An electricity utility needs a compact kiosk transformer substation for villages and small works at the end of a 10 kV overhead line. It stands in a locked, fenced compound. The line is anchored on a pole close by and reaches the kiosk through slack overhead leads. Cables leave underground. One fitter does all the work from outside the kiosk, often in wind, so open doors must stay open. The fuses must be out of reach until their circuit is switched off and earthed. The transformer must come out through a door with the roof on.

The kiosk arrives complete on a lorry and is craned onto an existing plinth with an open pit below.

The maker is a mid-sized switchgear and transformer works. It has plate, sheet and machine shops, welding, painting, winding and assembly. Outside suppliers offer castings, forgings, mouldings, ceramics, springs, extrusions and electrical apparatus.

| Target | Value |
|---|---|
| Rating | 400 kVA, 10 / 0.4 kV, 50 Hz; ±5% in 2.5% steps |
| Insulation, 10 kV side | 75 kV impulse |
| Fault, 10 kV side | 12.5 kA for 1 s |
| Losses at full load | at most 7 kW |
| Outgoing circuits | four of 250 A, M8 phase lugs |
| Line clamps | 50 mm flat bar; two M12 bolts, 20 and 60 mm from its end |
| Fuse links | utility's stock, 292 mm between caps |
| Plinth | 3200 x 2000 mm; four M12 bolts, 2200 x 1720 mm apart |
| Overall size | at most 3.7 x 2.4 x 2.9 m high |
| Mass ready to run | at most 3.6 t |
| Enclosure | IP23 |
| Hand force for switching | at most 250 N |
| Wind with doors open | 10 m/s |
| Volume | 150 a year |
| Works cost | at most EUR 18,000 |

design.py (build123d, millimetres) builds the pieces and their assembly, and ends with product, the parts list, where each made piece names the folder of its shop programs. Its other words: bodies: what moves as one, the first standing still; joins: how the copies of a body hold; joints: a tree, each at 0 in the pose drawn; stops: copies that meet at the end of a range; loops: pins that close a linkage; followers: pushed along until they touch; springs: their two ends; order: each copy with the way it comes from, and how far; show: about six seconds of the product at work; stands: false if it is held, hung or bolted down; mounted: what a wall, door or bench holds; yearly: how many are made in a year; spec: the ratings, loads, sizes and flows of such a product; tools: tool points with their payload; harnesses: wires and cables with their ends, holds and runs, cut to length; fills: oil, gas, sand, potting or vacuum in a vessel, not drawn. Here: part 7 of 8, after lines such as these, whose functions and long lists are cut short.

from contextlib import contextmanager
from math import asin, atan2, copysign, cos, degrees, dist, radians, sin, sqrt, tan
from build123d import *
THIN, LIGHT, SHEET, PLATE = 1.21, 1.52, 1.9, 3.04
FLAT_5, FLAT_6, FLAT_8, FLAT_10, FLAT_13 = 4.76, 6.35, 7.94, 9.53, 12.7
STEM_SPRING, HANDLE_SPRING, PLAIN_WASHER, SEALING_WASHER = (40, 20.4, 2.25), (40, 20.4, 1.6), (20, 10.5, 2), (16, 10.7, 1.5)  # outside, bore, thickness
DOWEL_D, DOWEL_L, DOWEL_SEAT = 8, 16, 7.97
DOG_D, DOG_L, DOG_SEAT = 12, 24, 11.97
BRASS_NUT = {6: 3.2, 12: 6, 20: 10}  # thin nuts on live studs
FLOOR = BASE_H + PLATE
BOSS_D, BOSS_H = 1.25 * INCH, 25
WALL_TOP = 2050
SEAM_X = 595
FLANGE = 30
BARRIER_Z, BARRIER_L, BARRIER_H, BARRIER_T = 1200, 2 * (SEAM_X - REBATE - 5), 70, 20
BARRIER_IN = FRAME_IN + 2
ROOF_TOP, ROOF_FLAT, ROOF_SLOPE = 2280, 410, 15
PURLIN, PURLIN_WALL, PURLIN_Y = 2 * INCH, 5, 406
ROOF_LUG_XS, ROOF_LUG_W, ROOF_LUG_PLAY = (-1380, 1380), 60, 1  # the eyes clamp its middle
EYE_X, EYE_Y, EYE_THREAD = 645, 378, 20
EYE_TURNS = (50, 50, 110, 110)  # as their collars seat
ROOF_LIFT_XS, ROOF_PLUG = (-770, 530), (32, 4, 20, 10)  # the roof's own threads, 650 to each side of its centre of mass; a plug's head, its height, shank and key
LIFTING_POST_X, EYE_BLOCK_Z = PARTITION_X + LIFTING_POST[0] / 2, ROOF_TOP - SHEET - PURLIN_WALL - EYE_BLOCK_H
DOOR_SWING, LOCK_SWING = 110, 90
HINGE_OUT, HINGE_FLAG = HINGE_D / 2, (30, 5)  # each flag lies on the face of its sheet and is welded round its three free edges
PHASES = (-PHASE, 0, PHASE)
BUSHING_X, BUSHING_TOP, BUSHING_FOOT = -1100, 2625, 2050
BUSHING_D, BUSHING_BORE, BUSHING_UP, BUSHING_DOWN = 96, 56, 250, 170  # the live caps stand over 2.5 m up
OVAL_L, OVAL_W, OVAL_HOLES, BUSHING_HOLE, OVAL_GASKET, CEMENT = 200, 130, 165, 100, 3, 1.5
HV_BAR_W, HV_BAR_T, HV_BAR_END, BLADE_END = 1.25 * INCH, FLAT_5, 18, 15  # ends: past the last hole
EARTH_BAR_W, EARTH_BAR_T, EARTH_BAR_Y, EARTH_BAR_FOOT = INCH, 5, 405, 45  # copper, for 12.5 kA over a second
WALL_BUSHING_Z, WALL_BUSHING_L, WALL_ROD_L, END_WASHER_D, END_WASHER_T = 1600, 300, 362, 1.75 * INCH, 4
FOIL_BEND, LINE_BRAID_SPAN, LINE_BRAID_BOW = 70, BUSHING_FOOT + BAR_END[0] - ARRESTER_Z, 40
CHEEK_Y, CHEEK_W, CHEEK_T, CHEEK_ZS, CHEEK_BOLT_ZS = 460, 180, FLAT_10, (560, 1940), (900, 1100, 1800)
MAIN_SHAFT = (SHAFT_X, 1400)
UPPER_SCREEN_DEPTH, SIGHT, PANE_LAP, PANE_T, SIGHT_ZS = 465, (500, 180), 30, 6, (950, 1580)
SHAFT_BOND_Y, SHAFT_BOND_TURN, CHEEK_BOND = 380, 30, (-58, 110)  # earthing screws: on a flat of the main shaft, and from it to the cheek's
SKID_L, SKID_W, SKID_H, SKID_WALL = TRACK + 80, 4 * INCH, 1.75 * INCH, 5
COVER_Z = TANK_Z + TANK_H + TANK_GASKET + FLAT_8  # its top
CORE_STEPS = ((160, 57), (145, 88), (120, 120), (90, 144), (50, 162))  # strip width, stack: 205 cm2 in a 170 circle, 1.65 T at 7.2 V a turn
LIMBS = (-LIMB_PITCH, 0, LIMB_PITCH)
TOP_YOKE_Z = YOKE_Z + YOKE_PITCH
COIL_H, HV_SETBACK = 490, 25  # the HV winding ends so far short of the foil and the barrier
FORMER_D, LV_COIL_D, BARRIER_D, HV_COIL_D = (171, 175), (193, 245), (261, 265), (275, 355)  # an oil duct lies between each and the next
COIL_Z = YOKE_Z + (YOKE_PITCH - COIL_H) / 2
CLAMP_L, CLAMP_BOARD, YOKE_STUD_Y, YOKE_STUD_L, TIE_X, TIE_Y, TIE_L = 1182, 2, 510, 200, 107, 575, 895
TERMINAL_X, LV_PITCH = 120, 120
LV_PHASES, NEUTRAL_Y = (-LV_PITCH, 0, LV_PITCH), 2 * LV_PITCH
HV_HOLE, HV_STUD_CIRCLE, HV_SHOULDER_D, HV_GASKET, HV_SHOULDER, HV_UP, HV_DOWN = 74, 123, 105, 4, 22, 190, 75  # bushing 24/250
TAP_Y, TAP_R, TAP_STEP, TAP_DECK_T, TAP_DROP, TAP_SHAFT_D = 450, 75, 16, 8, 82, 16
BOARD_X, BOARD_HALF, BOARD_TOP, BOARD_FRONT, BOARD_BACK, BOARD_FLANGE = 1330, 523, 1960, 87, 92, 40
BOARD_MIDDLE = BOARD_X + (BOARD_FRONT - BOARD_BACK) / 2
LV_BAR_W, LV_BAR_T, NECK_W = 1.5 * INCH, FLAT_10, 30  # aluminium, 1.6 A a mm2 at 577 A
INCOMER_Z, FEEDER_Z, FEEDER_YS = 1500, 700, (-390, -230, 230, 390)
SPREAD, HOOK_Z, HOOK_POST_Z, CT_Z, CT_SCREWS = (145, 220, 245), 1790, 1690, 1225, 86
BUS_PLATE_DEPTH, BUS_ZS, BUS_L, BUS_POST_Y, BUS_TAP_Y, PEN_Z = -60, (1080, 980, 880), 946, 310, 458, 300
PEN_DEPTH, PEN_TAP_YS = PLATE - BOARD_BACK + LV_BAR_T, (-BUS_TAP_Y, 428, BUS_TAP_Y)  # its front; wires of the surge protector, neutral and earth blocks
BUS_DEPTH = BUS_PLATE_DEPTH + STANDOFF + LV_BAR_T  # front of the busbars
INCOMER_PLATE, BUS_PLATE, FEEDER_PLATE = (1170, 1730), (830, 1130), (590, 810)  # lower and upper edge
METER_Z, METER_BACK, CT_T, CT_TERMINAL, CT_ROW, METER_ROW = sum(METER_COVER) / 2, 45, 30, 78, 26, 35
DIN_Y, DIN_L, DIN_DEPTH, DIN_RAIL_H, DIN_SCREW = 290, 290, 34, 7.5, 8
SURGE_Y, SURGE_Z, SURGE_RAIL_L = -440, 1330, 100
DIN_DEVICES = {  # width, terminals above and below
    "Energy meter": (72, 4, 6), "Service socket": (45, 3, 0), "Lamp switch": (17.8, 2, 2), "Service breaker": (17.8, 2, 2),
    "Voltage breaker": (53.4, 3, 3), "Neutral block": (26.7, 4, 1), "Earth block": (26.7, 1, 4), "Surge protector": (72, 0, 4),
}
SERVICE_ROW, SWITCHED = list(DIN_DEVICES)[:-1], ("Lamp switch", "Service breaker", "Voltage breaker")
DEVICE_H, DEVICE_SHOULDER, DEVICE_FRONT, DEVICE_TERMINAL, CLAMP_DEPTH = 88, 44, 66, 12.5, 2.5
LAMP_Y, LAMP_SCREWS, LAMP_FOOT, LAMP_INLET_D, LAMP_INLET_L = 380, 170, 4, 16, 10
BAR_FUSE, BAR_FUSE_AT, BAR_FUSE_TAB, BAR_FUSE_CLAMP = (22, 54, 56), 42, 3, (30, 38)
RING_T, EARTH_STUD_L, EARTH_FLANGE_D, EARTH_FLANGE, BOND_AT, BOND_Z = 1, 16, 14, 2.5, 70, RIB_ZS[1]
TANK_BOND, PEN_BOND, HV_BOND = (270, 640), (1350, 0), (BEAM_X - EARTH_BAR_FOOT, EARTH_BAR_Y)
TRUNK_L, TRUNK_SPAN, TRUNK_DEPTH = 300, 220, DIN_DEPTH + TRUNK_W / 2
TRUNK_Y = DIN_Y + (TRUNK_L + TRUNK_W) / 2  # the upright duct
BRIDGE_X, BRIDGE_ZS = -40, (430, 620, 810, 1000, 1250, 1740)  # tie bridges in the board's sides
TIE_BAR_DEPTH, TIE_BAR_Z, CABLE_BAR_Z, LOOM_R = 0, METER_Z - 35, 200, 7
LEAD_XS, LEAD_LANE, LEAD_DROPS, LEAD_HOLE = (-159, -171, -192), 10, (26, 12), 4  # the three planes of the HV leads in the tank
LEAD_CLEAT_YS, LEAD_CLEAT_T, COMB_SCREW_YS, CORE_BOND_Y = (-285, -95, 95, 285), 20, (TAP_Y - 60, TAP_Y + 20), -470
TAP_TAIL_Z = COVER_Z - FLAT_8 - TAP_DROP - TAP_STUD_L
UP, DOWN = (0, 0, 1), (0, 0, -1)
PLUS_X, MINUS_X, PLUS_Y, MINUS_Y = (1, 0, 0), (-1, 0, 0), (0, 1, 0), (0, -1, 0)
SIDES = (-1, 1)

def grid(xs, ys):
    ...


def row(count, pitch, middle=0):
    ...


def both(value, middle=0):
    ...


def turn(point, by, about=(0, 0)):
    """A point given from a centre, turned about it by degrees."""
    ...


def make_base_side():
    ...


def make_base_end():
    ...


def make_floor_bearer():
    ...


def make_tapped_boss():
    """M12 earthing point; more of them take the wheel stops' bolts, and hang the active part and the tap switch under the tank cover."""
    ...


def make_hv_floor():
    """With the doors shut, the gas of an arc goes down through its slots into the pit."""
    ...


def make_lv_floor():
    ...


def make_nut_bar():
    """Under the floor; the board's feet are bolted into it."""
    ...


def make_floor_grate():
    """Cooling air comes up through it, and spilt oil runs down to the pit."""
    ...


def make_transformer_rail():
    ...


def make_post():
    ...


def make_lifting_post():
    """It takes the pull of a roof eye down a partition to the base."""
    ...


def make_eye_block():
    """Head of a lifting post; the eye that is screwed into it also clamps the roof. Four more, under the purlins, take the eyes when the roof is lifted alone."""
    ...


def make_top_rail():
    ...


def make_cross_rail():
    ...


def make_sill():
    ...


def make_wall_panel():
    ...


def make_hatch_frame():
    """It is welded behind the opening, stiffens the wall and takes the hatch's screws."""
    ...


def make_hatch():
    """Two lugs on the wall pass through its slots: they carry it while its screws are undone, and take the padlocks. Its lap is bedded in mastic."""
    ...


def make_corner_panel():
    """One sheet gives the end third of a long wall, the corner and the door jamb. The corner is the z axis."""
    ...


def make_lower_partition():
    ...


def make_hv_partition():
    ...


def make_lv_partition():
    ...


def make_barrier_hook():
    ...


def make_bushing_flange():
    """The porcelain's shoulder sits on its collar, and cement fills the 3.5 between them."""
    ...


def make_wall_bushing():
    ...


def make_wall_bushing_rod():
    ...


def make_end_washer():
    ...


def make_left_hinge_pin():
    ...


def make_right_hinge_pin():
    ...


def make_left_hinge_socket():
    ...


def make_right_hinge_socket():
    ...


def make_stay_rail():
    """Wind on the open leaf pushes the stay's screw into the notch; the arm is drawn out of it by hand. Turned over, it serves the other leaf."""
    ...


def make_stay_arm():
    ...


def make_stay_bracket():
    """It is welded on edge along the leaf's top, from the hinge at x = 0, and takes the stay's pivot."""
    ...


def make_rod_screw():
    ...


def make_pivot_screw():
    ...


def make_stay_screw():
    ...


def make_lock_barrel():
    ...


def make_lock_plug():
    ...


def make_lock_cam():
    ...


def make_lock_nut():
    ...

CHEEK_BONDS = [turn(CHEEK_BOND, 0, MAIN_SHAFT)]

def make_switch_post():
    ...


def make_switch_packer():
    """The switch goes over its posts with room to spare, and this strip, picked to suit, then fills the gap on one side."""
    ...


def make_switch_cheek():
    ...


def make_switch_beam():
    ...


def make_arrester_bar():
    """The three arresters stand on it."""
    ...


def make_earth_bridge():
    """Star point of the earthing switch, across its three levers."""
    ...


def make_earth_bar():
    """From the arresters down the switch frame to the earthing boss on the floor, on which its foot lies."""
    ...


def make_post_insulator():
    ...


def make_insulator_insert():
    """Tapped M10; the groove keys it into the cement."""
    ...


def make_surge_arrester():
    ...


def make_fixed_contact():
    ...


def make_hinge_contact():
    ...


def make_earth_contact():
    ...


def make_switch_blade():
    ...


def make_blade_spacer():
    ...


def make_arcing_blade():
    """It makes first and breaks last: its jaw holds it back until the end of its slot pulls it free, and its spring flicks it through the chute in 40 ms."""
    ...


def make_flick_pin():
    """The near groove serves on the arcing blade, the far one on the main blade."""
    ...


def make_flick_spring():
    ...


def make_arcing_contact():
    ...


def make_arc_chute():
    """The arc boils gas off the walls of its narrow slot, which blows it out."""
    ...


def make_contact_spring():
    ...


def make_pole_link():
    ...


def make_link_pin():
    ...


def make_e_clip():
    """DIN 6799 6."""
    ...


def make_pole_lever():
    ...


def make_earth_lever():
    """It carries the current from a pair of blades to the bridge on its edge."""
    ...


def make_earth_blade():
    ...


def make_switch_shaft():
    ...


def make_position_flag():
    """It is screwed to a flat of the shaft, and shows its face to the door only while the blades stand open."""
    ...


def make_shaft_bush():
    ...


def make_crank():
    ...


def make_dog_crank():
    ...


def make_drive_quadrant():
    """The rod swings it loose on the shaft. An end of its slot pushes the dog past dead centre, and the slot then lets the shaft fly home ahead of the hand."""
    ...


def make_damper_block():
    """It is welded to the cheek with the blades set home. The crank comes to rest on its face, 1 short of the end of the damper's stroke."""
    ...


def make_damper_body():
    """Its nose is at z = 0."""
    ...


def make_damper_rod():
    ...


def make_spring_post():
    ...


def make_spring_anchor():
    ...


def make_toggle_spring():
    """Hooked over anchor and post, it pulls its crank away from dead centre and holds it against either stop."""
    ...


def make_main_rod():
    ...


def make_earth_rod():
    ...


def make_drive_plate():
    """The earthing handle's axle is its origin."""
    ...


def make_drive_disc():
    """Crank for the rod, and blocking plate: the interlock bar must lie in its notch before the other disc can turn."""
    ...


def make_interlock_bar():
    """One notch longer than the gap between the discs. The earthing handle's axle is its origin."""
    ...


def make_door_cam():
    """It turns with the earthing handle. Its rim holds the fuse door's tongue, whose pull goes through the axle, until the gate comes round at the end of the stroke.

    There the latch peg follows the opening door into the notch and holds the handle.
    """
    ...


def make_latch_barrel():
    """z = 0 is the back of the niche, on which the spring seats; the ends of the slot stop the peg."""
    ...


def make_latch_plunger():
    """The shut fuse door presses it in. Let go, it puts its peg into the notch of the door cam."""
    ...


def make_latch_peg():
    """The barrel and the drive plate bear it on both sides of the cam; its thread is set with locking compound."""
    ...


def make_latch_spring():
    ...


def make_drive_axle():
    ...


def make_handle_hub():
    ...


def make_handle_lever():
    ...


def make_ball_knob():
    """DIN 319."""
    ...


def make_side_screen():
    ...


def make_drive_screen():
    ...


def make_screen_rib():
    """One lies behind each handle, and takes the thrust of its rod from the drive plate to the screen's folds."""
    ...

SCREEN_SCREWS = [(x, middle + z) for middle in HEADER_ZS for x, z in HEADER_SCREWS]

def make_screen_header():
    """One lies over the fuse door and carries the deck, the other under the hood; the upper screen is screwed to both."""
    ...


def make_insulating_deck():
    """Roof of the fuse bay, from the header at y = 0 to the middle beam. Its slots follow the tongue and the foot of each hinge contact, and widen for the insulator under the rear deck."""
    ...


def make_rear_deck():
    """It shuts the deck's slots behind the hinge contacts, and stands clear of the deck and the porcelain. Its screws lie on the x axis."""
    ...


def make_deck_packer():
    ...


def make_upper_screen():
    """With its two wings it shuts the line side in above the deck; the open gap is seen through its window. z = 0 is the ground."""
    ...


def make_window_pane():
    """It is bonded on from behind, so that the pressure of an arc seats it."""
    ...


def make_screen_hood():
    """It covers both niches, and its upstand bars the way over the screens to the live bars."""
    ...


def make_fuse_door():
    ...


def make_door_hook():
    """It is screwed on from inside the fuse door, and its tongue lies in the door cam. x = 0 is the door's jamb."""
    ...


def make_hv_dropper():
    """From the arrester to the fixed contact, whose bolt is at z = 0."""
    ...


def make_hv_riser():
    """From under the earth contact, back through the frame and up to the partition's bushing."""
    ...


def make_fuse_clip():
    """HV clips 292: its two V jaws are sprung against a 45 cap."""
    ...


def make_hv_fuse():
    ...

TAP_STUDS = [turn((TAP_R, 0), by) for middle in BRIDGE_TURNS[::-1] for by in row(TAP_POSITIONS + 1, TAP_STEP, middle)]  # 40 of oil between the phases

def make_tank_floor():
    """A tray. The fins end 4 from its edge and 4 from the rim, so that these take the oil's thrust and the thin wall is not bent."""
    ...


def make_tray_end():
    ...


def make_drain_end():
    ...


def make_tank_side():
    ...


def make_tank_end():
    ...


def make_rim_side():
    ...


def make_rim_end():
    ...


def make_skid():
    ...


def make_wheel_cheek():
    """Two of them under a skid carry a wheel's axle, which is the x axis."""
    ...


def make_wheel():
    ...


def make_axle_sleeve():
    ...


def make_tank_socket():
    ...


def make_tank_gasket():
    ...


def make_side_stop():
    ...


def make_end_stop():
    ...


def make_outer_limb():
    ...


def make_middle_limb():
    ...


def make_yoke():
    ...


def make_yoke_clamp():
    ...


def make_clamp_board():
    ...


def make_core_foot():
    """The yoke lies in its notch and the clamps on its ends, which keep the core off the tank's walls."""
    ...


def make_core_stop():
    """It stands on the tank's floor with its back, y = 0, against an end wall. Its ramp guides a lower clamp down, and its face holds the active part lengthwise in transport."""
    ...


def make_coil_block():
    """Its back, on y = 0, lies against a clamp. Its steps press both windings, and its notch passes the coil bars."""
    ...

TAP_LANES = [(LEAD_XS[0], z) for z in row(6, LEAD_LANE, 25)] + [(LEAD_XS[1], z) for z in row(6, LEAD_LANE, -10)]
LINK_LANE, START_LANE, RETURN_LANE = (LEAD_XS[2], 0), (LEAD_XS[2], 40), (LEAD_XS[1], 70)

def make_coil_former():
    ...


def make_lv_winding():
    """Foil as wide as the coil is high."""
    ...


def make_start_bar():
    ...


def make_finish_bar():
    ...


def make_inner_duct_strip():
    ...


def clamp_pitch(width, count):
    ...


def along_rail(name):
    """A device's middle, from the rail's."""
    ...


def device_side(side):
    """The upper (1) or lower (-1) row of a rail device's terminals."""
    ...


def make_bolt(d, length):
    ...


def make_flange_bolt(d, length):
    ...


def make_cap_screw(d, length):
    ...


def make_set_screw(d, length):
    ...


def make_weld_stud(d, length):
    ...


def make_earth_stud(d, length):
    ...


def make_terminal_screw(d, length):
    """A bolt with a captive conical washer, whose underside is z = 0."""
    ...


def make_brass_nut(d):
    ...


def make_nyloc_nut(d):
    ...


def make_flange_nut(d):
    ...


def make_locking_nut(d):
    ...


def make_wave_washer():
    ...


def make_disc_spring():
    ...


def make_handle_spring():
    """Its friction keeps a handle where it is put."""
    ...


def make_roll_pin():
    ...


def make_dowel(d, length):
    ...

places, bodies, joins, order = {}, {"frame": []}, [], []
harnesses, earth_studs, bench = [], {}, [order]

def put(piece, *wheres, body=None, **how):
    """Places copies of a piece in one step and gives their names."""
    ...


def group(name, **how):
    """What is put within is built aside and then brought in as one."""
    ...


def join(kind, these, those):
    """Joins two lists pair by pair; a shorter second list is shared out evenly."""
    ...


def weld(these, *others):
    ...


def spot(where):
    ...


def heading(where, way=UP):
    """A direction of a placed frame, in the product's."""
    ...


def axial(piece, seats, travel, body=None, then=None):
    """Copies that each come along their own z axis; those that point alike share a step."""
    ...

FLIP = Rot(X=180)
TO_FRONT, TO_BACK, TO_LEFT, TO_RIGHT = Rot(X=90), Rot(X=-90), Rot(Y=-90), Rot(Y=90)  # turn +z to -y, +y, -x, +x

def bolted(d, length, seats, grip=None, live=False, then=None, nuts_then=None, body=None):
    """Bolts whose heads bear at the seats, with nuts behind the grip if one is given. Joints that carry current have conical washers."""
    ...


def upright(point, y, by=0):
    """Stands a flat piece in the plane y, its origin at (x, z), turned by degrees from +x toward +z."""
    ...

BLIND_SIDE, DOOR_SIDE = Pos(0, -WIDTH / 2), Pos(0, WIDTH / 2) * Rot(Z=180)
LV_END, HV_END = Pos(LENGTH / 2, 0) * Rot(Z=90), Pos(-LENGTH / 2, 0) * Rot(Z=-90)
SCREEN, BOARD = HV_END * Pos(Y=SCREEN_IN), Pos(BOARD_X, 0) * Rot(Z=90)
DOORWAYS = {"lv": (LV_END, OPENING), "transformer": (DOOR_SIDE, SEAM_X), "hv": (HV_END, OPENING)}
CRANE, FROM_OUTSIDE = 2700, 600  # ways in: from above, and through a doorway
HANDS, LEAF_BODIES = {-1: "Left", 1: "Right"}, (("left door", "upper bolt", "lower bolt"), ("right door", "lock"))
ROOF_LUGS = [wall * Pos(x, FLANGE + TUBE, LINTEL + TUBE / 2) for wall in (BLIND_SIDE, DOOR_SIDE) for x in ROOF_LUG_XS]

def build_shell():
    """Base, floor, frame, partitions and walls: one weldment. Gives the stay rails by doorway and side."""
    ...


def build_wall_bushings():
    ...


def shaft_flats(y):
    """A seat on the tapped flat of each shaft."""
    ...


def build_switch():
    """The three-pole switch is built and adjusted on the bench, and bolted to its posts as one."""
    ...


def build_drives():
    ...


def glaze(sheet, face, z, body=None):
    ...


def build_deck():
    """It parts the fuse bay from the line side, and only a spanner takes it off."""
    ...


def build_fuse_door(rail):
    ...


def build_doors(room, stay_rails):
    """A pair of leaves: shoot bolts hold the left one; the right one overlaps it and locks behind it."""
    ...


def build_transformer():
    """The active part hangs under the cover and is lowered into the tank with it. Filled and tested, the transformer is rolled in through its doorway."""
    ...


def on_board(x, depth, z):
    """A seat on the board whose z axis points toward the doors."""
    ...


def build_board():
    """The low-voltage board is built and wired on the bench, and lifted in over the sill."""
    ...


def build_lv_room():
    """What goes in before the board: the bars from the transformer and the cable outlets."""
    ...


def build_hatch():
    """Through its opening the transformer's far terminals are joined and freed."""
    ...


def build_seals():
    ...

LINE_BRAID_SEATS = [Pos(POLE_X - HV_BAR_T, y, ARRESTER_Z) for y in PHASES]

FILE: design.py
def build_roof():
    """The roof is welded, painted and given its bushings aside, and craned on by the eyes in its own four threads. Its lugs come down behind slack nuts, which are tightened through the doors.
    The eyes are then moved to the lifting posts, where they clamp it, and plugs take their places.
    """
    top, frame = Pos(Z=ROOF_TOP), Pos(Z=WALL_TOP)
    axial("Flange nut M10", [lug * TO_BACK * Pos(Z=ROOF_LUG_PLAY + FLAT_5) for lug in ROOF_LUGS], 20)
    with group("roof", travel=200):
        sides = put("Roof side", frame * BLIND_SIDE)
        ends = put("Roof end", frame * LV_END, frame * HV_END, travel=100)
        sides += put("Roof side", frame * DOOR_SIDE, way=PLUS_Y, travel=100)
        rafters = put("Roof rib", *[top * Rot(Z=by) * Pos(-SEAM_X - PLATE / 2, 0) for by in (180, 0)], travel=100)
        weld(ends + rafters, sides[:1], sides[1:])
        weld(put("Roof lug", *ROOF_LUGS), sides)
        gables = put("Gable", top * LV_END, top * HV_END, travel=250)
        weld(gables, ends)
        purlins = put("Purlin", *[top * Rot(Z=by) * Pos(0, PURLIN_Y, -SHEET) for by in (0, 180)])
        weld(rafters + gables, purlins[:1], purlins[1:])
        weld(put("Eye block", *[Pos(x, y, EYE_BLOCK_Z) for y in (EYE_Y, -EYE_Y) for x in ROOF_LIFT_XS], way=DOWN), purlins)
        plate = put("Bushing plate", top * Pos(BUSHING_X, 0, -SHEET))
        weld(purlins, plate)
        middle = put("Middle roof sheet", top, travel=250)
        outer = put("LV roof sheet", top * Pos(SEAM_X, 0), travel=250) + put("HV roof sheet", top * Rot(Z=180) * Pos(SEAM_X, 0), travel=250)
        weld(middle + outer, purlins[:1], purlins[1:])
        weld(outer, middle, gables, rafters)
        seats = [top * Pos(BUSHING_X, y) for y in PHASES]
        bolts, stop = [seat * Pos(x, 0) for seat in seats for x in both(OVAL_HOLES / 2)], PLAIN_WASHER[2]
        axial("Flange gasket", [seat * Pos(Z=(stop - OVAL_GASKET) / 2) for seat in seats], 80)
        axial("Washer M10", bolts, 20)
        for k, seat in enumerate(seats):
            with group(f"roof bushing {k + 1}", travel=600):
                porcelain = put("Roof bushing", seat)
                join("glue", put("Bushing flange", seat * Pos(Z=stop), way=DOWN, travel=200), porcelain)
                with group(f"bushing bar {k + 1}", travel=500):
                    bar = put("Bushing bar", seat * Pos(Z=BUSHING_FOOT - ROOF_TOP))
                    cap = put("Bushing cap", seat * Pos(Z=BUSHING_UP), travel=120)
                    weld(cap, bar)
                join("glue", cap + axial("Bushing cap", [seat * FLIP * Pos(Z=BUSHING_DOWN)], 120), porcelain)
        axial("Sealing screw", [seat * Pos(Z=stop + FLAT_10) for seat in bolts], 40)
        axial("Flange nut M10", [seat * Pos(Z=-SHEET - FLAT_5) * FLIP for seat in bolts], 20)
        put("Line braid", *LINE_BRAID_SEATS, way=MINUS_X, travel=150)
        bolted(12, 30, [seat * Pos(-FLAT_6 - HV_BAR_T, 0, LINE_BRAID_SPAN) * TO_LEFT for seat in LINE_BRAID_SEATS], FLAT_6 + HV_BAR_T, live=True, then=(-250, 0, -250))
    axial("Eye bolt", [top * Pos(x, y) * Rot(Z=by) for (x, y), by in zip(grid(both(EYE_X), both(EYE_Y)), EYE_TURNS)], 35)  # their collars are bedded in mastic
    axial("Roof plug", [top * Pos(x, y) for x, y in grid(ROOF_LIFT_XS, both(EYE_Y))], 35)


@contextmanager
def leaves_open(room):
    """What is put within comes through a doorway whose leaves stand open on their stays."""
    (wall, half), first, aside = DOORWAYS[room], len(order), {}
    for side, swinging in zip(SIDES, LEAF_BODIES):
        middle = (-side * half / 2, HINGE_OUT)
        shift = heading(wall, Vector(turn(middle, side * DOOR_SWING)) - Vector(middle))
        aside.update({name: [round(v) for v in shift] for body in swinging for name in bodies[f"{room} {body}"]})
    yield
    for entry in order[first:]:
        if "put" in entry:
            entry["aside"] = aside


def close_line_side():
    """The braids are tied back while the roof comes down. Once it is fast they are screwed to the arresters, and only then does the upper screen go on in front of them."""
    face = SCREEN * Pos(Y=FLANGE - SHEET)
    with leaves_open("hv"):
        axial("Terminal screw M10x30", [seat * Pos(X=-HV_BAR_T) * TO_LEFT for seat in LINE_BRAID_SEATS], FROM_OUTSIDE)
        with group("upper screen", way=MINUS_X, travel=FROM_OUTSIDE):
            glaze(put("Upper screen", face), face, SIGHT_ZS[1])
        axial("Flange bolt M6x12", [face * Pos(x, 0, z) * TO_FRONT for x, z in SCREEN_SCREWS], FROM_OUTSIDE)


# ---------------------------------------------------------------- wiring

BEHIND_END = {"ring": 11, "ferrule": 5, "solder": 1, "weld": 1, "screw": 2}
PHASE_COLOURS, EARTH_COLOUR = ("brown", "black", "grey"), "green-yellow"

class Harness:
    """The ends, holds, runs and wires of a harness that is laid once a copy is in place."""

    def __init__(self, name, after, radius=9):
        self.entry = {"name": name, "after": after, "ends": {}, "holds": {}, "runs": [], "wires": []}
        self.points, self.radius = {}, radius
        harnesses.append(self.entry)

    def end(self, name, on, by, at, out, **more):
        self.entry["ends"][name] = {"on": on, "by": by, "at": list(at), "out": list(out), **more}
        self.points[name] = Vector(*at) + Vector(*out) * BEHIND_END.get(by.split()[0], 0)
        return name

    def ring(self, name, on, d, seat, out):
        return self.end(name, on, f"ring M{d}", spot(seat), out, row=heading(seat))

    def clamps(self, name, on, seat, width, count):
        """Ferrules in a row of screw clamps that open along the seat's z axis."""
        return self.end(name, on, "ferrule", spot(seat * Pos(Z=-CLAMP_DEPTH)), heading(seat), row=heading(seat, PLUS_X), pitch=clamp_pitch(width, count))

    def splice(self, name, at, along):
        self.entry["ends"][name] = {"by": "splice", "at": list(at), "along": list(along)}
        self.points[name] = Vector(*at)
        return name

    def hold(self, name, at, along, **how):
        self.entry["holds"][name] = {"at": list(at), "along": list(along), **how}
        self.points[name] = Vector(*at)
        return name

    def loop(self, start, length, points, end):
        """A slack run of that length."""
        self.entry["runs"].append([start, length, *map(list, points), end])

    def dress(self, *way, radius=None, **words):
        """A run that is bent by hand at the points between its ends and holds; its lengths follow from them."""
        via, corners = [way[0]], []
        last = self.points[way[0]]
        for item in way[1:]:
            if not isinstance(item, str):
                corners.append(Vector(*item))
                continue
            line = [last, *corners, self.points[item]]
            legs = [b - a for a, b in zip(line, line[1:])]
            bends = [radians(a.get_angle(b)) for a, b in zip(legs, legs[1:])]
            length = sum(leg.length for leg in legs) - (radius or self.radius) * sum(2 * tan(bend / 2) - bend for bend in bends)
            via += [round(length), *map(list, corners), item]
            last, corners = self.points[item], []
        self.entry["runs"].append({"via": via, "dressed": True, **words})

    def wire(self, *words):
        self.entry["wires"].append(list(words))


def bond(name, after, size, ends, length, points):
    """A flexible earth lead between two ring lugs, each given as copy, thread, seat and the way out."""
    lead = Harness(f"{name.capitalize()} bond", after)
    lead.loop(lead.ring("a", *ends[0]), length, points, lead.ring("b", *ends[1]))
    lead.wire("PE", "a.1", "b.1", f"{size} mm2 flex {EARTH_COLOUR}")


def bond_studs(name, pair, inward, sag, length):
    """A loop between two earth studs."""
    nuts = [axial("Flange nut M6", [seat * Pos(Z=RING_T)], 15, body, inward)[0] for _, seat, body in pair]
    low = (pair[0][1].position + pair[1][1].position) / 2 + Vector(*sag)
    bond(name, nuts[1], 6, [(stud, 6, seat, DOWN) for stud, seat, _ in pair], length, [low])


def bond_leaf(room, side, wall):
    """It hangs clear of the hinge gap."""
    pair = earth_studs[room, side]
    bond_studs(pair[1][2], pair, heading(wall, (0, 80, 0)), heading(wall, (-side * 25, 35, -130)), 290)


def bond_cover():
    bond_studs("meter cover", earth_studs["meter cover", -1], (-20, 0, 0), (0, 0, -70), 180)


def bond_main_shaft():
    """The lead leaves along the shaft, so that a stroke twists it."""
    moving, fixed, (x, z) = shaft_flats(SHAFT_BOND_Y)["main shaft"], upright(CHEEK_BONDS[0], CHEEK_Y), MAIN_SHAFT
    screws = bolted(8, 16, [moving * Pos(Z=RING_T)], live=True, body="main shaft") + bolted(8, 12, [fixed * Pos(Z=RING_T)], live=True)
    way = [(x - 45, CHEEK_Y - 22, z + 15), (x - 135, CHEEK_Y - 12, z + 60)]
    bond("main shaft", screws[1], 25, [(screws[0], 8, moving, PLUS_Y), (screws[1], 8, fixed, MINUS_X)], 295, way)


def bond_earthing_switch(screw, seat):
    """From the bridge to the boss on which the earth bar stands: good for 12.5 kA over a second."""
    floor, (x, y), z = Pos(*HV_BOND, FLOOR + BOSS_H + EARTH_BAR_T), HV_BOND, seat.position.Z
    bolt = bolted(12, 25, [floor], live=True, then=(-100, 0, 0))[0]
    way = [(x + 50, y - 50, z - 60), (x - 60, y - 20, z - 240), (x - 150, y, FLOOR + 110)]
    bond("earthing switch", bolt, 70, [(screw, 8, seat, PLUS_Y), (bolt, 12, floor, MINUS_X)], 660, way)


def bond_tank(seat):
    floor = Pos(*TANK_BOND, FLOOR + BOSS_H)
    screws = bolted(12, 25, [seat * Pos(Z=RING_T), floor * Pos(Z=RING_T)], live=True)
    bond("tank", screws[1], 50, [(screws[0], 12, seat, DOWN), (screws[1], 12, floor, MINUS_Y)], 300, [(TANK_BOND[0], seat.position.Y + 40, FLOOR + BOSS_H + 20)])


def bond_pen_bar():
    bar, floor = on_board(PEN_BOND[1], PEN_DEPTH, PEN_Z), Pos(*PEN_BOND, FLOOR + BOSS_H)
    screws = bolted(10, 30, [bar], LV_BAR_T, live=True, nuts_then=(0, 60, 0)) + bolted(12, 25, [floor * Pos(Z=RING_T)], live=True)
    bond("main earth", screws[1], 95, [(screws[0], 10, bar, DOWN), (screws[1], 12, floor, MINUS_X)], 215, [(bar.position.X + 25, PEN_BOND[1], FLOOR + BOSS_H + 45)])


def wire_active_part():
    """Tap leads and delta. Bridges join the taps of one winding in pairs; each line lead takes one winding's start and the previous one's finish."""
    top, middle, outer = COIL_Z + COIL_H - HV_SETBACK, *LEAD_XS[1:]
    cleats = {y: f"Lead cleat-{n}" for n, y in enumerate(LEAD_CLEAT_YS, 1)}
    lugs = [Pos(-TERMINAL_X, y, COVER_Z - HV_DOWN - END_WASHER_T - BRASS_NUT[12]) * FLIP for y in PHASES]
    nut = axial("Full nut M12", [lug * Pos(Z=RING_T) * Rot(Z=30) for lug in lugs], 20)[-1]

    def through(leads, name, lane, start, end):
        """Holds in the cleats that lie between two places along y."""
        ys = sorted((y for y in cleats if min(start, end) < y < max(start, end)), reverse=start > end)
        return [leads.hold(f"{name} cleat {n + 1}", (lane[0], y, TOP_YOKE_Z + lane[1]), PLUS_Y, by=cleats[y]) for n, y in enumerate(ys)]

    for phase, pole in enumerate("ABC"):
        leads, coil, first = Harness(f"Tap leads {pole}", nut), f"HV winding-{phase + 1}", 6 * phase
        for n, k in enumerate(sorted(range(first, first + 6), key=lambda k: round(TAP_STUDS[k][1]))):
            x, y = TAP_STUDS[k][0], TAP_STUDS[k][1] + TAP_Y
            plane, level = LEAD_XS[x < 0], TAP_TAIL_Z - LEAD_DROPS[x < 0]
            way = [leads.end(f"stud {n + 1}", f"Tap stud-{k + 1}", "solder", (x, y, TAP_TAIL_Z), DOWN), (x, y, level)]
            way += [leads.hold(f"tap {n + 1} comb", (-TIE_X, y, level), PLUS_X, by="Lead comb-1"), (plane, y, level)]
            if pole == "C":  # straight down, and into the side of its coil
                out, z = Vector(plane, y - LIMBS[phase]).normalized(), top - (30 if x < 0 else 15)
                way += [(plane, y, z), leads.end(f"tap {n + 1}", coil, "weld", Vector(0, LIMBS[phase], z) + out * (HV_COIL_D[1] / 2), out)]
            else:
                lane, foot = TAP_LANES[first + 5 - n], LIMBS[phase] + row(6, 16)[n]
                way += [(plane, y, TOP_YOKE_Z + lane[1]), *through(leads, f"tap {n + 1}", lane, y, foot), (plane, foot, TOP_YOKE_Z + lane[1])]
                way.append(leads.end(f"tap {n + 1}", coil, "weld", (plane, foot, top), UP))
            leads.dress(*way)
            leads.wire(f"{pole} tap {k - first + 1}", f"stud {n + 1}.1", f"tap {n + 1}.1", "4 mm2 PTFE brown", 13.3)

    side, low, upper, high = top - 25, *[TOP_YOKE_Z + z for _, z in (LINK_LANE, START_LANE, RETURN_LANE)]
    for phase, (pole, lug) in enumerate(zip("ABC", lugs)):
        leads, y = Harness(f"Line lead {pole}", nut), lug.position.Y
        start, finish = LIMBS[phase] - 20, LIMBS[phase - 1] + 20
        for name, coil, at in (("start", phase, start), ("finish", (phase - 1) % 3, finish)):
            leads.end(name, f"HV winding-{coil + 1}", "weld", (-sqrt(HV_COIL_D[1] ** 2 / 4 - 20**2), at, side), MINUS_X)
        leads.dress(leads.ring("stem", f"HV stem-{phase + 1}", 12, lug, MINUS_X), (outer, y, lug.position.Z - 2), leads.splice("joint", (outer, y, high + 35), DOWN))
        way = [(outer, y, upper), *through(leads, "start", START_LANE, y, start), (outer, start, low if pole == "B" else upper)]
        leads.dress("joint", *way, (outer, start, side), "start")
        if pole == "A":
            way = [(middle, y + 45, high), *through(leads, "link", RETURN_LANE, y, finish), (middle, finish - 72, high), (outer, finish - 48, high), (outer, finish, high)]
        else:
            way = [(outer, y - 55, low), *through(leads, "link", LINK_LANE, y, finish), (outer, finish, low)]
        leads.dress("joint", (outer, y, high + 15), *way, (outer, finish, side), "finish")
        for name, amps in (("stem", 23), ("start", 13.3), ("finish", 13.3)):
            leads.wire(f"HV {pole}", "joint.1", f"{name}.1", "4 mm2 PTFE brown", amps)


def earth_core():
    """The core is earthed once, by a strip between its sheets."""
    (width, stack), lug = CORE_STEPS[1], Pos(-TIE_X, CORE_BOND_Y, TOP_YOKE_Z + SKID_W / 2)
    screw = bolted(8, 20, [lug], SKID_WALL, live=True, nuts_then=(-60, 0, 0))[0]
    strap, tuck = Harness("Core earth", screw), (8 - stack / 2, CORE_BOND_Y + 70, TOP_YOKE_Z + width / 2)
    strap.loop(strap.ring("clamp", screw, 8, lug, PLUS_Y), 130, [(tuck[0] - 25, tuck[1], tuck[2] + 18)], strap.end("core", "Yoke-2", "weld", tuck, UP))
    strap.wire("PE", "clamp.1", "core.1", f"6 mm2 PTFE {EARTH_COLOUR}")


def at_board(y, depth, z):
    return (BOARD_X + depth, y, z)


def bar_ends(side):
    return [on_board(side * BUS_TAP_Y, BUS_DEPTH, z) for z in BUS_ZS]


def bar_lugs(pen_ys, ends=()):
    """Bolts for ring lugs at ends of the busbars and on the PEN bar. Gives each screw with its seat."""
    seats = [*ends, *[on_board(y, PEN_DEPTH, PEN_Z) for y in pen_ys]]
    return list(zip(bolted(8, 25, seats, LV_BAR_T, live=True), seats))


def wire_surge_protector():
    """Three short leads to the busbars, and one down the side to the PEN bar."""
    lugs = bar_lugs(PEN_TAP_YS[:1], bar_ends(-1))
    leads, width = Harness("Surge leads", lugs[-1][0], 20), DIN_DEVICES["Surge protector"][0]
    mouths = places["Surge protector"][0] * device_side(-1).location
    depth, z = mouths.position.X - BOARD_X, mouths.position.Z
    web, back = PLATE - BOARD_HALF + 3.7, BOARD_MIDDLE - BOARD_X + BRIDGE_X
    for k, (net, colour, (screw, seat)) in enumerate(zip(("L1", "L2", "L3", "PEN"), (*PHASE_COLOURS, EARTH_COLOUR), lugs)):
        y, lane = row(4, clamp_pitch(width, 4), SURGE_Y)[3 - k], (-BUS_TAP_Y, web + 26, web + 13, web)[k]
        way = [leads.end(f"{net} clamp", "Surge protector-1", "ferrule", at_board(y, depth, z + CLAMP_DEPTH), DOWN), at_board(y, depth, z - 25), at_board(lane, depth, z - 110)]
        if net == "PEN":
            way += [at_board(web, depth, BUS_PLATE[1] + 20), at_board(web, back, BUS_ZS[0])]
            way += [leads.hold(f"tie {z}", at_board(web, back, z), UP, tie="Board side-1") for z in BRIDGE_ZS[3::-1]]
            way += [at_board(web, back, PEN_Z + 110), at_board(-BUS_TAP_Y, PEN_DEPTH + 4, PEN_Z + 35)]
        elif k:
            way += [at_board(lane, BUS_DEPTH + 4, BUS_ZS[k])]
        leads.dress(*way, leads.ring(f"{net} bar", screw, 8, seat, MINUS_Y if k in (1, 2) else UP))
        leads.wire(net, f"{net} clamp.1", f"{net} bar.1", f"16 mm2 flex {colour}")


LOOM_Y, LOOM_DEPTH, LOOM_WRAP = BOARD_HALF - PLATE - LOOM_R, BOARD_MIDDLE - BOARD_X - BRIDGE_X, "grey spiral"  # along the board's right side
LOW_DUCT_Z, HIGH_DUCT_Z = both(TRUNK_SPAN / 2, INCOMER_Z)


def side_tie(loom, z):
    return loom.hold(f"tie {z}", at_board(LOOM_Y, LOOM_DEPTH, z), UP, tie="Board side-2")


def lay_riser(loom, lugs):
    """From the PEN bar and the busbar fuses up the right side and through the upright duct."""
    for name, (screw, seat) in zip(("N", "PE"), lugs):
        way = [at_board(seat.position.Y, PEN_DEPTH + 2, PEN_Z + 30), at_board(LOOM_Y, LOOM_DEPTH, BRIDGE_ZS[0] - 25)]
        loom.dress(loom.ring(name, screw, 8, seat, UP), *way, side_tie(loom, BRIDGE_ZS[0]))
    riser = {z: side_tie(loom, z) for z in BRIDGE_ZS[:-1]}
    for n, (seat, z) in enumerate(zip(places["Busbar fuse"], BUS_ZS), 1):
        riser[z + 70] = loom.hold(f"L{n} fork", at_board(LOOM_Y, LOOM_DEPTH, z + 70), UP)
        clamp = loom.clamps(f"L{n}", f"Busbar fuse-{n}", seat * Pos(BAR_FUSE[0] / 2, *BAR_FUSE_CLAMP) * TO_RIGHT, BAR_FUSE[0], 1)
        loom.dress(clamp, at_board(LOOM_Y, LOOM_DEPTH, z + BAR_FUSE_CLAMP[0]), riser[z + 70])
    foot = loom.hold("foot", at_board(TRUNK_Y, TRUNK_DEPTH, LOW_DUCT_Z - 30), UP)
    head = loom.hold("head", at_board(TRUNK_Y, TRUNK_DEPTH, HIGH_DUCT_Z + 30), UP)
    way = [at_board(LOOM_Y, LOOM_DEPTH, BRIDGE_ZS[4] + 20), at_board(TRUNK_Y, TRUNK_DEPTH, LOW_DUCT_Z - 50)]
    loom.dress(*[riser[z] for z in sorted(riser)], *way, foot, cover=LOOM_WRAP)
    loom.dress(foot, head, **{"in": "Upright duct-1"})


def lay_service_row(loom):
    """Along the cross ducts, with a branch to each device."""
    for side, z, start, duct_name in zip(SIDES, (LOW_DUCT_Z, HIGH_DUCT_Z), ("foot", "head"), ("Cross duct-1", "Cross duct-2")):
        trunk = []
        for name in SERVICE_ROW[::-1]:
            width, count, y = DIN_DEVICES[name][0], DIN_DEVICES[name][side], DIN_Y + along_rail(name)
            if count:
                clamps = loom.clamps(f"{name} {'top' if side > 0 else 'foot'}", f"{name}-1", places[name][0] * device_side(side).location, width, count)
                if name != SERVICE_ROW[0] or side < 0:
                    trunk.append(loom.hold(f"{clamps} fork", at_board(y + 15, TRUNK_DEPTH, z), PLUS_Y))
                loom.dress(trunk[-1], at_board(y, TRUNK_DEPTH, z), clamps)
        loom.dress(start, at_board(TRUNK_Y, TRUNK_DEPTH, z), trunk[0], **{"in": "Upright duct-1"})
        loom.dress(*trunk, **{"in": duct_name})


def lay_current_leads(loom):
    """Out of the lower duct's end to the current transformers."""
    z, turn_y = CT_Z + 65, DIN_Y - TRUNK_L / 2 - 25
    corners = ((turn_y, LOW_DUCT_Z), (turn_y, LOW_DUCT_Z - 50), (turn_y + 60, LOW_DUCT_Z - 50), (turn_y + 60, z))
    trunk = ["Energy meter foot fork", *[at_board(y, TRUNK_DEPTH, level) for y, level in corners]]
    for k in (2, 1, 0):
        mouths = places["Current transformer"][k] * Pos(0, CT_T / 2, CT_TERMINAL) * TO_BACK
        way = [at_board(LV_PHASES[k], TRUNK_DEPTH, z), loom.clamps(f"CT{k + 1}", f"Current transformer-{k + 1}", mouths, CT_ROW, 3)]
        if k:
            trunk.append(loom.hold(f"CT{k + 1} fork", at_board(LV_PHASES[k] + 22, TRUNK_DEPTH, z), PLUS_Y))
            loom.dress(trunk[-1], *way)
    loom.dress(*trunk, *way, cover="ties")


def lay_meter_leads(loom):
    """Up to the tie bar and along it."""
    depth, top = TIE_BAR_DEPTH + LOOM_R, BRIDGE_ZS[-1]
    trunk = ["head", at_board(TRUNK_Y, TRUNK_DEPTH, HIGH_DUCT_Z + 50), at_board(LOOM_Y, LOOM_DEPTH, top - 20), side_tie(loom, top)]
    trunk += [at_board(LOOM_Y, LOOM_DEPTH, top + 25), at_board(LOOM_Y, depth, TIE_BAR_Z)]
    trunk.append(loom.hold("bar tie", at_board(TRUNK_Y - 20, depth, TIE_BAR_Z), PLUS_Y, tie="Tie bar-1"))
    for name, k, count in (("Voltmeter switch", 0, 6), ("Voltmeter", 0, 2), ("Ammeter", 2, 2), ("Ammeter", 1, 2), ("Ammeter", 0, 2)):
        back = places[name][k] * Pos(Z=-METER_BACK) * FLIP
        clamps = loom.clamps(f"{name} {k + 1}", f"{name}-{k + 1}", back, METER_ROW, count)
        trunk.append(loom.hold(f"{clamps} tie", at_board(back.position.Y + 40, depth, TIE_BAR_Z), PLUS_Y, tie="Tie bar-1"))
        loom.dress(trunk[-1], at_board(back.position.Y, depth, TIE_BAR_Z), at_board(back.position.Y, depth, METER_Z), clamps)
    loom.dress(*trunk, cover=LOOM_WRAP)


def lay_lamp_lead(loom):
    """From the tie bar into the lamp's back."""
    depth, inlet = TIE_BAR_DEPTH + LOOM_R, places["Lamp"][0] * Pos(Z=-LAMP_INLET_L)
    lamp = loom.end("lamp", "Lamp-1", "screw", spot(inlet), MINUS_X, row=list(PLUS_Y), pitch=3.2)
    loom.dress("bar tie", at_board(LAMP_Y, depth, TIE_BAR_Z), at_board(LAMP_Y, depth, METER_Z), lamp)


def wire_board():
    """One loom for metering, the service socket and the lamp."""
    axial("Busbar fuse", bar_ends(1), 150)
    bolted(8, 25, [seat * Pos(Z=BAR_FUSE_TAB) for seat in bar_ends(1)], BAR_FUSE_TAB + LV_BAR_T, live=True)
    lugs = bar_lugs(PEN_TAP_YS[1:])
    loom = Harness("Board loom", lugs[-1][0], 12)
    lay_riser(loom, lugs)
    for lay in (lay_service_row, lay_current_leads, lay_meter_leads, lay_lamp_lead):
        lay(loom)

    for n, colour in enumerate(PHASE_COLOURS, 1):
        loom.wire(f"L{n}", f"L{n}.1", f"Voltage breaker foot.{n}", f"4 mm2 flex {colour}", 11 if n == 1 else 0.2)
        loom.wire(f"V{n}", f"Voltage breaker top.{n}", f"Energy meter top.{n}", f"1.5 mm2 flex {colour}", 0.1)
        loom.wire(f"V{n}", f"Voltage breaker top.{n}", f"Voltmeter switch 1.{n}", f"1.5 mm2 flex {colour}", 0.1)
        loom.wire(f"I{n} out", f"CT{n}.1", f"Energy meter foot.{2 * n - 1}", f"2.5 mm2 flex {colour}", 5)
        loom.wire(f"I{n} on", f"Energy meter foot.{2 * n}", f"Ammeter {n}.1", f"2.5 mm2 flex {colour}", 5)
        loom.wire("PE", f"Ammeter {n}.2", f"CT{n}.2", "2.5 mm2 flex white", 5)
        loom.wire("PE", f"CT{n}.3", f"Earth block foot.{n}", f"2.5 mm2 flex {EARTH_COLOUR}")
    loom.wire("L1", "Voltage breaker foot.1", "Service breaker foot.1", "4 mm2 flex brown", 10)
    loom.wire("service", "Service breaker top.1", "Service socket top.3", "2.5 mm2 flex brown", 10)
    loom.wire("service", "Service breaker top.1", "Lamp switch top.1", "2.5 mm2 flex brown", 0.1)
    loom.wire("service N", "Service breaker top.2", "Service socket top.1", "2.5 mm2 flex blue", 10)
    loom.wire("service N", "Service breaker top.2", "Lamp switch top.2", "2.5 mm2 flex blue", 0.1)
    loom.wire("lamp L", "Lamp switch foot.1", "lamp.1", "1.5 mm2 flex brown", 0.1)
    loom.wire("lamp N", "Lamp switch foot.2", "lamp.2", "1.5 mm2 flex blue", 0.1)
    loom.wire("N", "N.1", "Neutral block foot.1", "4 mm2 flex blue", 11)
    for n, (to, size, amps) in enumerate((("Service breaker foot.2", 2.5, 10), ("Energy meter top.4", 1.5, 0.1), ("Voltmeter switch 1.4", 1.5, 0.1)), 1):
        loom.wire("N", f"Neutral block top.{n}", to, f"{size} mm2 flex blue", amps)
    loom.wire("PE", "PE.1", "Earth block foot.4", f"4 mm2 flex {EARTH_COLOUR}")
    loom.wire("PE", "Earth block top.1", "Service socket top.2", f"2.5 mm2 flex {EARTH_COLOUR}")
    for n in (1, 2):
        loom.wire(f"voltmeter {n}", f"Voltmeter switch 1.{n + 4}", f"Voltmeter 1.{n}", "1.5 mm2 flex black", 0.1)


def build_substation():
    stay_rails = build_shell()
    build_wall_bushings()
    build_switch()
    build_drives()
    build_fuse_door(stay_rails["fuse"])
    build_deck()
    build_transformer()
    build_lv_room()
    build_hatch()
    build_board()
    join("rests", 2 * put("Barrier", DOOR_SIDE * Pos(0, BARRIER_IN, BARRIER_Z), path=[[0, 0, 40], [0, 100, 0]]), ["Barrier hook-1", "Barrier hook-2"])
    build_seals()
    for room in DOORWAYS:
        build_doors(room, stay_rails)
    build_roof()
    close_line_side()


def copies(piece, shape):
    return [where * shape for where in places[piece]]


build_substation()

if __name__ == "__main__":
    assembly = Compound(children=[
        *copies("Base side", make_base_side()),  # Base side
        *copies("Floor bearer", make_floor_bearer()),  # Floor bearer
        *copies("Base end", make_base_end()),  # Base end
        *copies("Tapped boss", make_tapped_boss()),  # Tapped boss
        *copies("Floor grate", make_floor_grate()),  # Floor grate
        *copies("HV floor", make_hv_floor()),  # HV floor
        *copies("LV floor", make_lv_floor()),  # LV floor
        *copies("Nut bar", make_nut_bar()),  # Nut bar
        *copies("Transformer rail", make_transformer_rail()),  # Transformer rail
        *copies("Weld stud M10x20", make_weld_stud(10, 20)),  # Weld stud M10x20
        *copies("Post", make_post()),  # Post
        *copies("Switch post", make_switch_post()),  # Switch post
        *copies("Lower partition", make_lower_partition()),  # Lower partition
        *copies("LV partition", make_lv_partition()),  # LV partition
        *copies("HV partition", make_hv_partition()),  # HV partition
        *copies("Sill", make_sill()),  # Sill
        *copies("Top rail", make_top_rail()),  # Top rail
        *copies("Cross rail", make_cross_rail()),  # Cross rail
        *copies("Lifting post", make_lifting_post()),  # Lifting post
        *copies("Eye block", make_eye_block()),  # Eye block
        *copies("Wall panel", make_wall_panel()),  # Wall panel
        *copies("Hatch frame", make_hatch_frame()),  # Hatch frame
        *copies("Hatch", make_hatch()),  # Hatch
        *copies("Corner panel", make_corner_panel()),  # Corner panel
        *copies("Left hinge pin", make_left_hinge_pin()),  # Left hinge pin
        *copies("Right hinge pin", make_right_hinge_pin()),  # Right hinge pin
        *copies("Stay rail", make_stay_rail()),  # Stay rail
        *copies("Side screen", make_side_screen()),  # Side screen
        *copies("Drive screen", make_drive_screen()),  # Drive screen
        *copies("Screen rib", make_screen_rib()),  # Screen rib
        *copies("Screen header", make_screen_header()),  # Screen header
        *copies("Screen hood", make_screen_hood()),  # Screen hood
        *copies("Drive plate", make_drive_plate()),  # Drive plate
        *copies("Barrier hook", make_barrier_hook()),  # Barrier hook
        *copies("Earth stud M6x16", make_earth_stud(6, 16)),  # Earth stud M6x16
        *copies("Terminal screw M12x25", make_terminal_screw(12, 25)),  # Terminal screw M12x25
        *copies("Wall bushing", make_wall_bushing()),  # Wall bushing
        *copies("Bushing flange", make_bushing_flange()),  # Bushing flange
        *copies("Wall bushing rod", make_wall_bushing_rod()),  # Wall bushing rod
        *copies("End washer", make_end_washer()),  # End washer
        *copies("Brass nut M12", make_brass_nut(12)),  # Brass nut M12
        *copies("Flange bolt M10x25", make_flange_bolt(10, 25)),  # Flange bolt M10x25
        *copies("Flange nut M10", make_flange_nut(10)),  # Flange nut M10
        *copies("Post insulator", make_post_insulator()),  # Post insulator
        *copies("Insulator insert", make_insulator_insert()),  # Insulator insert
        *copies("Flange bolt M10x20", make_flange_bolt(10, 20)),  # Flange bolt M10x20
        *copies("Switch cheek", make_switch_cheek()),  # Switch cheek
        *copies("Switch beam", make_switch_beam()),  # Switch beam
        *copies("Switch packer", make_switch_packer()),  # Switch packer
        *copies("Arrester bar", make_arrester_bar()),  # Arrester bar
        *copies("Earth bar", make_earth_bar()),  # Earth bar
        *copies("Surge arrester", make_surge_arrester()),  # Surge arrester
        *copies("HV dropper", make_hv_dropper()),  # HV dropper
        *copies("HV riser", make_hv_riser()),  # HV riser
        *copies("Fixed contact", make_fixed_contact()),  # Fixed contact
        *copies("Hinge contact", make_hinge_contact()),  # Hinge contact
        *copies("Earth contact", make_earth_contact()),  # Earth contact
        *copies("Terminal screw M10x35", make_terminal_screw(10, 35)),  # Terminal screw M10x35
        *copies("Terminal screw M10x25", make_terminal_screw(10, 25)),  # Terminal screw M10x25
        *copies("Fuse clip", make_fuse_clip()),  # Fuse clip
        *copies("Terminal screw M8x12", make_terminal_screw(8, 12)),  # Terminal screw M8x12
        *copies("Blade spacer", make_blade_spacer()),  # Blade spacer
        *copies("Switch blade", make_switch_blade()),  # Switch blade
        *copies("Arcing blade", make_arcing_blade()),  # Arcing blade
        *copies("Flick pin", make_flick_pin()),  # Flick pin
        *copies("Flick spring", make_flick_spring()),  # Flick spring
        *copies("Cap screw M6x45", make_cap_screw(6, 45)),  # Cap screw M6x45
        *copies("Cap screw M6x40", make_cap_screw(6, 40)),  # Cap screw M6x40
        *copies("Contact spring", make_contact_spring()),  # Contact spring
        *copies("Locking nut M6", make_locking_nut(6)),  # Locking nut M6
        *copies("Flange nut M6", make_flange_nut(6)),  # Flange nut M6
        *copies("Disc spring", make_disc_spring()),  # Disc spring
        *copies("Bolt M10x30", make_bolt(10, 30)),  # Bolt M10x30
        *copies("Nyloc nut M10", make_nyloc_nut(10)),  # Nyloc nut M10
        *copies("Pole link", make_pole_link()),  # Pole link
        *copies("Pole lever", make_pole_lever()),  # Pole lever
        *copies("Link pin", make_link_pin()),  # Link pin
        *copies("E-clip", make_e_clip()),  # E-clip
        *copies("Arcing contact", make_arcing_contact()),  # Arcing contact
        *copies("Arc chute", make_arc_chute()),  # Arc chute
        *copies("Flange bolt M8x20", make_flange_bolt(8, 20)),  # Flange bolt M8x20
        *copies("Switch shaft", make_switch_shaft()),  # Switch shaft
        *copies("Shaft bush", make_shaft_bush()),  # Shaft bush
        *copies("Crank", make_crank()),  # Crank
        *copies("Drive quadrant", make_drive_quadrant()),  # Drive quadrant
        *copies("Dog crank", make_dog_crank()),  # Dog crank
        *copies("Dog", make_dowel(DOG_D, DOG_L)),  # Dog
        *copies("Roll pin", make_roll_pin()),  # Roll pin
        *copies("Damper block", make_damper_block()),  # Damper block
        *copies("Damper body", make_damper_body()),  # Damper body
        *copies("Damper rod", make_damper_rod()),  # Damper rod
        *copies("Spring anchor", make_spring_anchor()),  # Spring anchor
        *copies("Spring post", make_spring_post()),  # Spring post
        *copies("Toggle spring", make_toggle_spring()),  # Toggle spring
        *copies("Earth lever", make_earth_lever()),  # Earth lever
        *copies("Earth blade", make_earth_blade()),  # Earth blade
        *copies("Earth bridge", make_earth_bridge()),  # Earth bridge
        *copies("Terminal screw M8x16", make_terminal_screw(8, 16)),  # Terminal screw M8x16
        *copies("Set screw M6x12", make_set_screw(6, 12)),  # Set screw M6x12
        *copies("Flange bolt M10x30", make_flange_bolt(10, 30)),  # Flange bolt M10x30
        *copies("HV fuse", make_hv_fuse()),  # HV fuse
        *copies("Fuse door", make_fuse_door()),  # Fuse door
        *copies("Window pane", make_window_pane()),  # Window pane
        *copies("Insulating deck", make_insulating_deck()),  # Insulating deck
        *copies("Deck packer", make_deck_packer()),  # Deck packer
        *copies("Rear deck", make_rear_deck()),  # Rear deck
        *copies("Flange bolt M6x25", make_flange_bolt(6, 25)),  # Flange bolt M6x25
        *copies("Upper screen", make_upper_screen()),  # Upper screen
        *copies("Left hinge socket", make_left_hinge_socket()),  # Left hinge socket
        *copies("Right hinge socket", make_right_hinge_socket()),  # Right hinge socket
        *copies("Stay bracket", make_stay_bracket()),  # Stay bracket
        *copies("Door hook", make_door_hook()),  # Door hook
        *copies("Lock barrel", make_lock_barrel()),  # Lock barrel
        *copies("Lock plug", make_lock_plug()),  # Lock plug
        *copies("Lock nut", make_lock_nut()),  # Lock nut
        *copies("Lock cam", make_lock_cam()),  # Lock cam

        *copies("Stay arm", make_stay_arm()),  # Stay arm
        *copies("Wave washer", make_wave_washer()),  # Wave washer
        *copies("Pivot screw", make_pivot_screw()),  # Pivot screw
        *copies("Stay screw", make_stay_screw()),  # Stay screw
        *copies("Nyloc nut M8", make_nyloc_nut(8)),  # Nyloc nut M8
        *copies("Interlock bar", make_interlock_bar()),  # Interlock bar
        *copies("Latch barrel", make_latch_barrel()),  # Latch barrel
        *copies("Latch spring", make_latch_spring()),  # Latch spring
        *copies("Latch plunger", make_latch_plunger()),  # Latch plunger
        *copies("Latch peg", make_latch_peg()),  # Latch peg
        *copies("Position flag", make_position_flag()),  # Position flag
        *copies("Dowel", make_dowel(DOWEL_D, DOWEL_L)),  # Dowel
        *copies("Drive disc", make_drive_disc()),  # Drive disc
        *copies("Drive axle", make_drive_axle()),  # Drive axle
        *copies("Handle hub", make_handle_hub()),  # Handle hub
        *copies("Handle lever", make_handle_lever()),  # Handle lever
        *copies("Door cam", make_door_cam()),  # Door cam
        *copies("Handle spring", make_handle_spring()),  # Handle spring
        *copies("Ball knob", make_ball_knob()),  # Ball knob
        *copies("Main rod", make_main_rod()),  # Main rod
        *copies("Earth rod", make_earth_rod()),  # Earth rod
        *copies("Rod screw", make_rod_screw()),  # Rod screw
        *copies("Tank floor", make_tank_floor()),  # Tank floor
        *copies("Drain end", make_drain_end()),  # Drain end
        *copies("Tray end", make_tray_end()),  # Tray end
        *copies("Tank end", make_tank_end()),  # Tank end
        *copies("Core stop", make_core_stop()),  # Core stop
        *copies("Tank side", make_tank_side()),  # Tank side
        *copies("Rim end", make_rim_end()),  # Rim end
        *copies("Rim side", make_rim_side()),  # Rim side
        *copies("Side stop", make_side_stop()),  # Side stop
        *copies("End stop", make_end_stop()),  # End stop
        *copies("Skid", make_skid()),  # Skid
        *copies("Wheel cheek", make_wheel_cheek()),  # Wheel cheek
        *copies("Tank socket", make_tank_socket()),  # Tank socket
        *copies("Wheel", make_wheel()),  # Wheel
        *copies("Axle sleeve", make_axle_sleeve()),  # Axle sleeve
        *copies("Bolt M16x80", make_bolt(16, 80)),  # Bolt M16x80
        *copies("Nyloc nut M16", make_nyloc_nut(16)),  # Nyloc nut M16
        *copies("Tank gasket", make_tank_gasket()),  # Tank gasket
        *copies("Yoke", make_yoke()),  # Yoke
        *copies("Core foot", make_core_foot()),  # Core foot
        *copies("Middle limb", make_middle_limb()),  # Middle limb
        *copies("Outer limb", make_outer_limb()),  # Outer limb
        *copies("Clamp board", make_clamp_board()),  # Clamp board
        *copies("Yoke clamp", make_yoke_clamp()),  # Yoke clamp
        *copies("Bolt M16x200", make_bolt(16, YOKE_STUD_L)),  # Bolt M16x200
        *copies("Coil block", make_coil_block()),  # Coil block
        *copies("Coil former", make_coil_former()),  # Coil former
        *copies("LV winding", make_lv_winding()),  # LV winding
        *copies("Start bar", make_start_bar()),  # Start bar
        *copies("Finish bar", make_finish_bar()),  # Finish bar
        *copies("Inner duct strip", make_inner_duct_strip()),  # Inner duct strip
